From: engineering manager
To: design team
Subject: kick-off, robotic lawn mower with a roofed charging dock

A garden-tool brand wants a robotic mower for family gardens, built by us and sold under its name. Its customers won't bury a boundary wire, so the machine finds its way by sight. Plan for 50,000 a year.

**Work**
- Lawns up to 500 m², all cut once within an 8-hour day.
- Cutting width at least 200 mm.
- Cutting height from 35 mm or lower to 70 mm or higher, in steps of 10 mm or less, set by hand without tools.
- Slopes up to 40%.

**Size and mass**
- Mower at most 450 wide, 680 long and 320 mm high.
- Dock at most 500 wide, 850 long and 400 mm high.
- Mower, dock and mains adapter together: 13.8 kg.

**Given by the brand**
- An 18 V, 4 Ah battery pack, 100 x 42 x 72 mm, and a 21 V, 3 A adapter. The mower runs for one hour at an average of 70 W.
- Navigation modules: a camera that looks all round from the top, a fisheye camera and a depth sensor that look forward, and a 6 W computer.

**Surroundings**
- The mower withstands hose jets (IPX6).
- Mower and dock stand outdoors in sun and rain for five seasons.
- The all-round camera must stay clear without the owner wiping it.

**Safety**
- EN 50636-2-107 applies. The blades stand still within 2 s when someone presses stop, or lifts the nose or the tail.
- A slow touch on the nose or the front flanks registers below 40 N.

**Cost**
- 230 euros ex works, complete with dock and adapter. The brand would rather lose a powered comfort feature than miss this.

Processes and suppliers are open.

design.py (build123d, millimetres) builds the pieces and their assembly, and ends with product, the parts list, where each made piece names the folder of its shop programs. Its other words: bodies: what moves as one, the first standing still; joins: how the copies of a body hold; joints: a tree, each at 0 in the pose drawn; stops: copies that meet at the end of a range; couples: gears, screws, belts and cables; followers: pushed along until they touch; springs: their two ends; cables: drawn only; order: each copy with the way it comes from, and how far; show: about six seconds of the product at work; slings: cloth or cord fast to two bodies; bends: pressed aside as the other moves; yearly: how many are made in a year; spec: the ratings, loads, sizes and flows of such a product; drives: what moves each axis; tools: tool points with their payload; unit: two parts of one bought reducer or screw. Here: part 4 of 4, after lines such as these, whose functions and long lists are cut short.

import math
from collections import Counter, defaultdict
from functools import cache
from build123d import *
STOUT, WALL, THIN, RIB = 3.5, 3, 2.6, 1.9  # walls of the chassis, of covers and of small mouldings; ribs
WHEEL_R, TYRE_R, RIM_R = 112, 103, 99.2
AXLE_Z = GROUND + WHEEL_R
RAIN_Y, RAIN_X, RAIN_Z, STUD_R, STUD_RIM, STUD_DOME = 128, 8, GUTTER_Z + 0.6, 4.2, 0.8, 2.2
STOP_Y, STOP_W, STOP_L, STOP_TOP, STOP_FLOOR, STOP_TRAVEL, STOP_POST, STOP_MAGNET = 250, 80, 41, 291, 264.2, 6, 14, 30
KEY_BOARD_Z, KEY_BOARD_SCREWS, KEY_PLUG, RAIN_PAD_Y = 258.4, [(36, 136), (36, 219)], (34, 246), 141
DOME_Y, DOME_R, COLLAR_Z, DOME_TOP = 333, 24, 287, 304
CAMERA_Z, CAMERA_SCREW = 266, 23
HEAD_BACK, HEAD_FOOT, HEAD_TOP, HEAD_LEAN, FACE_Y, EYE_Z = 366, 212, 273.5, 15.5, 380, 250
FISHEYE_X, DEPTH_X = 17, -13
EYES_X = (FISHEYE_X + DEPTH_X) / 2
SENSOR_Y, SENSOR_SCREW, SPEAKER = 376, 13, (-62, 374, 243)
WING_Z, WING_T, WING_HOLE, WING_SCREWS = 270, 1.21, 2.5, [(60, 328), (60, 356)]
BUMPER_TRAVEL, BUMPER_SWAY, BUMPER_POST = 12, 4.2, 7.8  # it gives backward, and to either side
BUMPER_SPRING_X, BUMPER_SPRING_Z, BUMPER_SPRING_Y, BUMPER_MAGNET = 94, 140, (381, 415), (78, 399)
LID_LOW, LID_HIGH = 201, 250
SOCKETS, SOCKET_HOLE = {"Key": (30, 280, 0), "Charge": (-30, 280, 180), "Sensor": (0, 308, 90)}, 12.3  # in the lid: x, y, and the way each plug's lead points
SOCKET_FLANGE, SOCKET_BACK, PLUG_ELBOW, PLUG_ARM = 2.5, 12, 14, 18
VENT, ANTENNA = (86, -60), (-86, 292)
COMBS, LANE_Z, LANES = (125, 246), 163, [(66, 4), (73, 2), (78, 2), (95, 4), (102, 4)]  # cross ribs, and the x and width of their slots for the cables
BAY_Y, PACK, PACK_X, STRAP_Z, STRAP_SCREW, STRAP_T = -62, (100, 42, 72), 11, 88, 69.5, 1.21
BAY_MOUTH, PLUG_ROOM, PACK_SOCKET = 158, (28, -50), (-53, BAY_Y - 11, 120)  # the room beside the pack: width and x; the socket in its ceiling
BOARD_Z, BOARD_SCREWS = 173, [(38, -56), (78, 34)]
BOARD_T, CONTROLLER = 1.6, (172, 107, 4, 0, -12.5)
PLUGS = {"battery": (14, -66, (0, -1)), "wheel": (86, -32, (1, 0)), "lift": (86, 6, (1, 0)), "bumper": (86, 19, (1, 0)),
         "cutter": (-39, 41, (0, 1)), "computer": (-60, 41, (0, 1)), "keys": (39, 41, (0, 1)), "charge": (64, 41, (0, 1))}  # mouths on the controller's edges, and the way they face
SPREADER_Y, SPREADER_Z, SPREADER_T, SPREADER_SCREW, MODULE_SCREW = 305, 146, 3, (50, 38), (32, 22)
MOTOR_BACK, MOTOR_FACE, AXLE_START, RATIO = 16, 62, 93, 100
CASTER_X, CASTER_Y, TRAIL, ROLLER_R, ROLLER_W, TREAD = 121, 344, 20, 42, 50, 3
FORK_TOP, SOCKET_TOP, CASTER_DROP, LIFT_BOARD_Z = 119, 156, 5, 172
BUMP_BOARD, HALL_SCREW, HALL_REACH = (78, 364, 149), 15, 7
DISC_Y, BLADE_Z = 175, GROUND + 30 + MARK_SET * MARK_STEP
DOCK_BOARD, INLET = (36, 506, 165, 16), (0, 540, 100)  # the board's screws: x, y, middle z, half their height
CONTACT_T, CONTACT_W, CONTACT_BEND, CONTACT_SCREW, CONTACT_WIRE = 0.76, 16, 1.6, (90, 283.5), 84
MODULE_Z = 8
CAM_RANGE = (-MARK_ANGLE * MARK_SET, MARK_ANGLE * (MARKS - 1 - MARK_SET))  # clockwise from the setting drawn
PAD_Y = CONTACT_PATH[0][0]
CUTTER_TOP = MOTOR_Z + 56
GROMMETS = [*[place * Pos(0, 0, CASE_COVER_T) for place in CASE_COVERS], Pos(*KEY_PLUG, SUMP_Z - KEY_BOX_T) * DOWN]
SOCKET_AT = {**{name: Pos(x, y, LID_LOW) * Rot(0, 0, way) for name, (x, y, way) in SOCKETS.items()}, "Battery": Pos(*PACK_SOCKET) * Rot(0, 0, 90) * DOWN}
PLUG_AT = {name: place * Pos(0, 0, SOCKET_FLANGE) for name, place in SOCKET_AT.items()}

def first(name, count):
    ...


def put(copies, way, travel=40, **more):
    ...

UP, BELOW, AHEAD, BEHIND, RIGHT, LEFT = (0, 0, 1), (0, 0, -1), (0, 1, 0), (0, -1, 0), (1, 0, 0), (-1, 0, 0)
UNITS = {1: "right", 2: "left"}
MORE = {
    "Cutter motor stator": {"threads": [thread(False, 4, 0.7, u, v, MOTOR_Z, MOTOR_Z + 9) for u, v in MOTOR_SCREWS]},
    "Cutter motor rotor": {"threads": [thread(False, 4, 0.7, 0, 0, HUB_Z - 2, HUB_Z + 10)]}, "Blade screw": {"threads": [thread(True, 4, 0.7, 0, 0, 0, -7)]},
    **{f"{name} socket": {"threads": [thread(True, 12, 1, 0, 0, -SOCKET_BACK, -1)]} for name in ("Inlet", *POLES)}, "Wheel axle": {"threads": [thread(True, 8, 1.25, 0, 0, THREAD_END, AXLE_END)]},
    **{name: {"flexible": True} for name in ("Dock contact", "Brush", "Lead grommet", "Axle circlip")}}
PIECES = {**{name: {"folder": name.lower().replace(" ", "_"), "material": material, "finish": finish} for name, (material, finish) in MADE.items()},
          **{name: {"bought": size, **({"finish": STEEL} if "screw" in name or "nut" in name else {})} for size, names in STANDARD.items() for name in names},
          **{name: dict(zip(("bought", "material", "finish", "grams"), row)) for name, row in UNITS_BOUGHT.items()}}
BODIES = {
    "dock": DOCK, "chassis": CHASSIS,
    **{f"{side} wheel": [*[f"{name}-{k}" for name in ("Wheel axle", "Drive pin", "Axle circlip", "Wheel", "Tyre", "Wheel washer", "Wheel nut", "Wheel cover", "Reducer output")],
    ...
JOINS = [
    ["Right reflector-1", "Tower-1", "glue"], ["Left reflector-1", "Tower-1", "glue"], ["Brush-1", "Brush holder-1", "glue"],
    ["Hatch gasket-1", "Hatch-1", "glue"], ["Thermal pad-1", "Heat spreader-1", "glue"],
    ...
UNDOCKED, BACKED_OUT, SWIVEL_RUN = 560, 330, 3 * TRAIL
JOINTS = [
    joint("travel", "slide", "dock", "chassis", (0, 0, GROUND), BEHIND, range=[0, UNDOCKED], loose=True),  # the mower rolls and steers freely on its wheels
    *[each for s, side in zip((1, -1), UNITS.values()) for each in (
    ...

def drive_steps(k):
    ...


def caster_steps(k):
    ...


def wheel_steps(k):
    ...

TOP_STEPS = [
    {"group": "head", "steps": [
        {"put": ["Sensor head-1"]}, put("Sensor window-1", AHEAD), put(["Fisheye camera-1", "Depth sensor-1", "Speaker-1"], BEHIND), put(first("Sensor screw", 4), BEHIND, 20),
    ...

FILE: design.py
MOWER_STEPS = [
    {"put": ["Tub-1"]}, put(first("Hatch insert", 6), BELOW), put("Battery socket-1", BELOW, 70), put("Bay nut-1", UP, 70),
    *caster_steps(1), *caster_steps(2), *drive_steps(1), *drive_steps(2),
    put("Bellows-1", UP, 100), put("Bellows ring-1", UP), put(first("Ring screw", 6), UP), put(first("Guide rod", 2), UP, 70),
    put(["Detent plunger-1", "Detent ball-1"], UP, 70), put("Height cam-1", UP),
    {"group": "dial shaft", "steps": [{"put": ["Dial shaft-1"]}, put("Shaft clip-1", AHEAD, 20), put("Shaft seal-1", UP, 50)]}, put("@dial shaft", UP, 110),
    {"group": "carrier", "steps": [{"put": ["Motor carrier-1"]}, put(["Cutter seal-1", *first("Screw seal", 4)], UP, 120), put(["Cutter motor stator-1", "Cutter motor rotor-1"], UP, 140)]},
    put("@carrier", UP, 170), put("Blade shield-1", BELOW, 60), put(first("Motor screw", 4), BELOW, 60),
    put(["Controller board-1", "Heat spreader-1", *first("Lift board", 2), *first("Bumper board", 2)], UP, 120), put(first("Controller screw", 4) + first("Hall screw", 8) + first("Spreader screw", 4), UP, 60),
    put("Thermal pad-1", UP, 60), put("Vision computer-1", UP, 60), put(first("Computer screw", 4), UP, 60), put("Lid gasket-1", UP, 110),
    {"group": "lid", "steps": [{"put": ["Lid-1"]}, put([*[f"{name} socket-1" for name in SOCKETS], "Vent-1"], UP, 70), put(["Antenna-1", *first("Socket nut", 3)], BELOW)]},
    put("@lid", UP, 110), put(first("Lid screw", 14), UP),
    put("Battery-1", BELOW, 110), put("Battery plug-1", BELOW, 70), put("Battery strap-1", BELOW), put(first("Strap screw", 2), BELOW),
    {"group": "hatch", "steps": [{"put": ["Hatch-1"]}, put("Hatch gasket-1", UP)]}, put("@hatch", BELOW), put(first("Hatch screw", 6), BELOW),
    *TOP_STEPS, put([f"{name} plug-1" for name in SOCKETS], UP),  # the top hangs over the lid on its long leads while they are plugged in
    put("@top", UP, 150), put(first("Shell screw", 6), BELOW, 120), put("Dial-1", UP),
    put(first("Bumper spring", 2), AHEAD, 20), {"group": "bumper", "steps": [{"put": ["Bumper-1"]}, put(first("Bumper magnet", 2), UP)]},
    {"put": ["@bumper"], "path": [[0, 0, -22], [0, 340, 0]]}, put(first("Bumper washer", 4), BELOW, 90), put(first("Bumper screw", 4), BELOW, 100),
    put("Rear band-1", BELOW, 120), put(first("Band screw", 2), BELOW, 60), *wheel_steps(1), *wheel_steps(2),
    put("Disc hub-1", BELOW), put("Hub washer-1", BELOW), put("Hub screw-1", BELOW),
    {"group": "disc", "steps": [{"put": ["Blade disc-1"]}, put(first("Blade insert", 3), BELOW)]}, put("@disc", BELOW),
    put(first("Disc screw", 3), BELOW), put(first("Blade", 3), BELOW), put(first("Blade screw", 3), BELOW)]
ORDER = [
    {"put": ["Dock plate-1"]},
    {"group": "tower", "steps": [
        {"put": ["Tower-1"]}, put(["Right reflector-1", "Left reflector-1", *first("Dock contact", 2)], BEHIND, 150), put(first("Contact screw", 2), BEHIND, 90),
        put("Dock board-1", AHEAD, 60), put(first("Dock board screw", 4), AHEAD, 60)]},
    put("@tower", UP, 30), put(first("Tower screw", 4), UP, 20),
    {"group": "cover", "steps": [{"put": ["Tower cover-1"]}, put("Inlet socket-1", AHEAD), put("Inlet nut-1", BEHIND)]}, put("@cover", AHEAD, 80), put(first("Cover screw", 4), AHEAD, 50),
    {"group": "roof", "steps": [{"put": ["Roof-1"]}, put("Brush holder-1", BELOW), put(first("Holder screw", 2), BELOW), put("Brush-1", BELOW)]},
    {"group": "mower", "steps": MOWER_STEPS}, put("@mower", BEHIND, 650), put("@roof", UP, 60), put(first("Roof screw", 2), UP, 60)]

# Rails: the pack's 18 V (15 to 21 V; 10 A fuse) passes the main and charge switches (12 A) to the three motor bridges (8 A peak each) and a 5 V 3 A converter for the vision computer, which
# supplies the cameras, depth sensor and speaker; a 3.3 V 0.5 A regulator feeds the controller, keys, display and Hall sensors. The OK key turns the main switch on and the controller holds it;
# a long press, or a low pack, lets it go, and then nothing draws on the pack. The mains adapter is the charger (3 A constant current, then 21 V); the dock passes it through a 5 A fuse to its
# contacts, plus on the left, while it senses the mower, and a diode keeps the pack off the plates. The controller opens the charge switch when the pack is full, or outside 0 to 45 C.
# Wheel motors (1.2 A, 2.4 A peak) and cutter motor (3.5 A, 5.2 A peak): a bridge each in 3x PWM mode, through an eight-core cable with the phases and Hall sensors.
# Either of the stop key's two Hall switches (key cable; 23 mT at rest, over 70 pressed) clears a latch that only the OK key sets again. Past both processors, gates then cut the drive and short
# the windings: the wheels' at once, the cutter's after 1 s, in which the controller has braked the disc (0.7 s at 0.3 N m). Either caster that drops (three-core cables) stops the cutter likewise.
# Bumper sensors, keys and rain studs go to inputs of the controller, and so does the inertial sensor, which stops the cutter when the tail is lifted.
# The top's leads end in three plugs on the lid and the pack's in one beside it; other leads end in keyed plugs, in crimped sleeves on the rain studs, and in solder on plates and contacts
def lead(d, finish, *points):
    """A cable through points (x, y, z), each with a direction and a body if it needs them."""
    return {"d": d, "finish": f"{finish} rubber", "through": [[p[4] if len(p) > 4 else "chassis", list(p[:3]), *[list(way) for way in p[3:4]]] for p in points]}


def plug(name, side=1, shift=0, deep=0):
    x, y, way = PLUGS[name]
    return side * x + shift, y - deep, BOARD_Z + BOARD_T + 3, (side * way[0], way[1], 0)


def lane(k, side=1):
    return [(side * LANES[k][0], y, LANE_Z, AHEAD) for y in COMBS]


def local(place, x, y, z, way):
    """A point and a direction, given in a piece's own frame."""
    point = (place * Pos(x, y, z)).position
    return *[round(v, 2) for v in point], tuple(round(v, 2) for v in (place * Pos(x, y, z) * Pos(way)).position - point)


def into_socket(name, u=0, v=0):
    return [local(SOCKET_AT[name], u, v, -SOCKET_BACK, UP)]


def from_plug(name, v=0, w=0):
    return [local(PLUG_AT[name], PLUG_ARM, v, PLUG_ELBOW + w, RIGHT)]


def through_grommet(k):
    return [local(GROMMETS[k], 0, 0, z, BELOW) for z in (3, -4.5)]


def service_loop(side, x, y, z):
    """Spare lead on the lid, from a plug's side round to the middle again."""
    return [(side * x, y, z + 4, AHEAD), (side * (x - 22), y + 24, z, (-side, 0, 0)), (side * (x - 44), y, z, BEHIND)]


def back_from(*points):
    return [(*p[:3], tuple(-v for v in p[3])) for p in points]


MODULE_TOP, PLUG_Y = SPREADER_Z + MODULE_Z + 6, DOCK_BOARD[1] + 5
CABLES = [
    *[lead(d, colour, *from_plug("Battery", 0, w), (PACK_X - PACK[0] / 2, BAY_Y + 15, PACK_SOCKET[2] - SOCKET_FLANGE - PLUG_ELBOW - w, RIGHT))
      for d, colour, w in ((2.2, "red", 2), (1, "white", 0), (2.2, "black", -2))],  # plus, thermistor, minus
    lead(4, "red", *back_from(*into_socket("Battery")), (-50, -78, 160, UP), (-28, -92, 178, RIGHT), (-2, -96, 178, RIGHT), (14, -80, 178, AHEAD), *back_from(plug("battery"))),
    *[cable for s in (1, -1) for cable in (
        lead(4.5, "black", (s * 30, 0, AXLE_Z + 20, UP), (s * 46, 0, 164, (s, 0, 0)), (s * 92, 0, 164, (s, 0, 0)), (s * 108, -16, 171, (0, -1, 0.3)), (s * 92, -32, 177.6, (-s, 0, 0)), *back_from(plug("wheel", s))),
        lead(4, "grey", plug("bumper", s), (s * 97, 31, 177, AHEAD), *lane(3, s), (s * 87, 300, 160), (s * BUMP_BOARD[0], BUMP_BOARD[1] - 11, BUMP_BOARD[2] + 4, AHEAD)),
        lead(4, "grey", plug("lift", s), (s * 103, 24, 177, AHEAD), *lane(4, s), (s * 88, 328, 176, AHEAD), (s * (CASTER_X - HALL_REACH - 11), CASTER_Y, LIFT_BOARD_Z + 4, (s, 0, 0))),
        lead(1.2, "blue", (s * RAIN_X, RAIN_Y + 2, RAIN_Z - 8.6, AHEAD), (s * RAIN_X, RAIN_PAD_Y, KEY_BOARD_Z + BOARD_T, BELOW)))],
    lead(5, "black", plug("cutter"), (-46, 72, 196, (-0.2, 0.7, 0.7)), (-52, 122, 234, AHEAD), (-25, 164, 214, (0.6, 0.6, -0.5), "carrier"), (-8, DISC_Y, 182, BELOW, "carrier"),
         (-8, DISC_Y, CUTTER_TOP, BELOW, "carrier")),
    lead(4, "grey", plug("computer"), *lane(0, -1), (-62, 286, 159), (-MODULE_SCREW[0] - 5, SPREADER_Y, MODULE_TOP - 2, RIGHT)),
    # Under the lid, each with a loop that lets the lid be lifted
    lead(4, "grey", plug("keys"), *lane(0), (68, 318, 172, AHEAD), (49, 338, 174, LEFT), (30, 318, 174, BEHIND), (30, 296, 173, BEHIND), *into_socket("Key")),
    *[lead(2, colour, plug("charge", 1, -s * 1.3, 4), *lane(k), (75.5 - s * 2, 320, 181, AHEAD), (44, 352 - s * 1.3, 183, LEFT), (-8, 352 - s * 1.3, 183, LEFT), (s * 1.3 - 30, 328, 180, BEHIND),
           (s * 1.3 - 30, 293, 177, BEHIND), *into_socket("Charge", -s * 1.3)) for s, k, colour in ((1, 1, "red"), (-1, 2, "black"))],
    *[lead(d, colour, (x, SPREADER_Y + y, MODULE_TOP, UP), (x - 12, SPREADER_Y + y + 2, z, LEFT), (-52, SPREADER_Y + y + 2, z, LEFT), (-66, SPREADER_Y + 2, z, (0, -math.copysign(1, y), 0)),
           (-50, SPREADER_Y - y * 0.6, z, RIGHT), (-14, SOCKETS["Sensor"][1] + u, z + 3, RIGHT), *into_socket("Sensor", u, v))
      for d, colour, x, y, z, u, v in ((2.5, "black", 18, 20, 174, 2.4, 0), (2.5, "black", 0, 20, 171, -2.4, 0), (2.5, "black", -18, 20, 168, 0, -2.4), (1.6, "red", 0, -21, 176, 0, 2.4))],
    lead(1.2, "black", (-14, SPREADER_Y - 8, MODULE_TOP - 2, UP), (-40, 270, 180, LEFT), (-104, 268, 184, LEFT), (-112, 286, 186, AHEAD), (*ANTENNA, LID_LOW - STOUT - 1, UP)),
    # On the lid, each long enough for the top to hang 150 above it
    lead(4, "grey", *from_plug("Key"), *service_loop(1, 104, 304, 205), (52, 270, 207, (-0.6, -1, 0.2)), *through_grommet(2), (*KEY_PLUG, KEY_BOARD_Z - 5.7, UP)),
    *[lead(2, colour, *from_plug("Charge", s * 1.3), *service_loop(-1, 104, 304, 205 - s * 1.3), (-40, 297, 207 - s * 1.3, RIGHT), (-s * 22 - 4, 322, 236, (-s * 0.3, 0.5, 0.8)), (-s * 58, 342, WING_Z, UP))
      for s, colour in ((1, "red"), (-1, "black"))],
    lead(4, "black", *from_plug("Sensor", -2), (22, 350, 214, RIGHT), (84, 352, 213, RIGHT), (102, 336, 214, BEHIND), (84, 320, 218, LEFT), (26, 322, 232, LEFT), (EYES_X + 2, 337, 241, (-0.2, 0.8, 0.6)),
         *through_grommet(1), (FISHEYE_X - 9, SENSOR_Y - 3.5, EYE_Z, (0.6, 1, 0))),
    lead(1.6, "black", (FISHEYE_X - 9, SENSOR_Y - 5, EYE_Z - 5, LEFT), (DEPTH_X + 9, SENSOR_Y - 5, EYE_Z - 5, LEFT)),  # the depth sensor is looped on from the camera
    lead(4, "black", *from_plug("Sensor", 2), (-22, 350, 214, LEFT), (-84, 352, 213, LEFT), (-102, 336, 214, BEHIND), (-84, 320, 218, RIGHT), (-20, 331, 230, RIGHT), *through_grommet(0), (0, DOME_Y - 7, CAMERA_Z - 4, BEHIND)),
    lead(1.6, "red", *from_plug("Sensor", 0, 3), (-20, 346, 222, LEFT), (-80, 348, 220, LEFT), (-94, 336, 221, BEHIND), (-80, 325, 226, RIGHT), (SPEAKER[0], 345, 238, AHEAD), (SPEAKER[0], SPEAKER[1] - 4, SPEAKER[2], AHEAD)),
    # In the dock; the contacts' wires leave the canopy from below, so that water drips off them
    lead(4, "black", (INLET[0], INLET[1] - 9, INLET[2], BEHIND, "dock"), (0, PLUG_Y, INLET[2] + 15, UP, "dock"), (0, PLUG_Y, DOCK_BOARD[2] - DOCK_BOARD[3] - 2, UP, "dock")),
    *[lead(2, colour, *[(*point, "dock") for point in (
        (s * 1.3, PLUG_Y, DOCK_BOARD[2] + DOCK_BOARD[3] + 2, UP), (s * 15, PLUG_Y + 7, 201, (s, 0.4, 0)), (s * 30, PLUG_Y + 12, 184, BELOW), (s * 34, PLUG_Y + 12, 140, BELOW), (s * 48, PLUG_Y + 8, 126, (s, 0, 0)),
        (s * 62, PLUG_Y + 2, 142, UP), (s * 70, 500, 240, (0, -0.3, 1)), (s * CONTACT_WIRE, 452, CONTACT_SCREW[1], BEHIND), (s * CONTACT_WIRE, PAD_Y + CONTACT_T / 2, CONTACT_SCREW[1], BEHIND))])
      for s, colour in ((-1, "red"), (1, "black"))]]


def driving(distance):
    """The joints' values once the mower has backed that far out of its dock."""
    return {"travel": distance, **{f"{side} {part}": -math.degrees(distance / r) for side in UNITS.values() for part, r in (("wheel", WHEEL_R), ("roller", ROLLER_R))}}


product = {
    "name": "Robotic lawn mower with roofed dock", "yearly": 50000,
    "pieces": {name: {**entry, **MORE.get(name, {})} for name, entry in PIECES.items()},
    "bodies": BODIES, "joins": JOINS, "joints": JOINTS,
    "stops": [*[{"joint": "dial", "at": at, "between": ["Height cam-1", "Motor carrier-1"]} for at in CAM_RANGE],
              {"joint": "stop key", "at": STOP_TRAVEL, "between": ["Stop key-1", "Hood-1"]}, {"joint": "stop key", "at": 0, "between": ["Stop washer-1", "Hood-1"]},
              *[{"joint": "bumper.slide", "at": at, "between": ["Bumper-1", "Tub-1"]} for at in (0, BUMPER_TRAVEL)]],
    "couples": [{"follows": f"{side} rotor", "drive": f"{side} wheel", "ratio": RATIO, "between": [f"Wheel motor rotor-{k}", f"Reducer output-{k}"], "unit": True} for k, side in UNITS.items()],
    "followers": [{"joint": "cutter lift", "between": ["Motor carrier-1", "Height cam-1"], "toward": -1}, {"joint": "detent", "between": ["Detent ball-1", "Height cam-1"], "toward": 1}],
    "drives": [*[{"joint": f"{side} wheel", "by": [f"Wheel motor stator-{k}", f"Wheel motor rotor-{k}"], "rated": 3, "peak": 6, "speed": 256} for k, side in UNITS.items()],
               {"joint": "blade disc", "by": ["Cutter motor stator-1", "Cutter motor rotor-1"], "rated": 0.2, "peak": 0.3, "speed": 15600}],
    "tools": [{"on": "Blade disc-1", "at": [0, DISC_Y, BLADE_Z], "payload_kg": 0}],
    "bends": [["Brush-1", "Dome-1"], *[[f"Dock contact-{k}", f"Charging plate-{k}"] for k in UNITS]],
    "slings": [["Bellows-1", "carrier", "chassis"]],
    "springs": [
        *[{"copy": f"Stop spring-{k}", "from": ["chassis", [x, STOP_Y, STOP_FLOOR]], "to": ["stop key", [x, STOP_Y, STOP_TOP - THIN]]} for k, x in enumerate((STOP_POST, -STOP_POST), 1)],
        *[{"copy": f"Bumper spring-{k}", "from": ["chassis", [x, BUMPER_SPRING_Y[0], BUMPER_SPRING_Z]], "to": ["bumper", [x, BUMPER_SPRING_Y[1], BUMPER_SPRING_Z]]}
          for k, x in enumerate((BUMPER_SPRING_X, -BUMPER_SPRING_X), 1)]],
    "cables": CABLES, "order": ORDER,
    "show": [{"move": {"dial": CAM_RANGE[1]}, "seconds": 1}, {"move": {"dial": CAM_RANGE[0]}, "seconds": 1},
             {"move": {**driving(SWIVEL_RUN), "right caster.turn": -180, "left caster.turn": 180}, "seconds": 0.6, "steady": True},
             {"move": {**driving(BACKED_OUT), "blade disc": 1440}, "seconds": 1.6, "steady": True},
             {"move": {**driving(BACKED_OUT - SWIVEL_RUN), "right caster.turn": 0, "left caster.turn": 0, "blade disc": 2160}, "seconds": 0.6, "steady": True},
             {"move": {**driving(0), "blade disc": 3600, "dial": 0}, "seconds": 1.6, "steady": True},
             {"move": {"stop key": STOP_TRAVEL, "bumper.slide": BUMPER_TRAVEL}, "seconds": 0.3}, {"move": {"stop key": 0, "bumper.slide": 0}, "seconds": 0.3}],
    "spec": {"grams": 13800, "volts": 18, "watts": 70, "run_hours": 1, "ip": 6}}
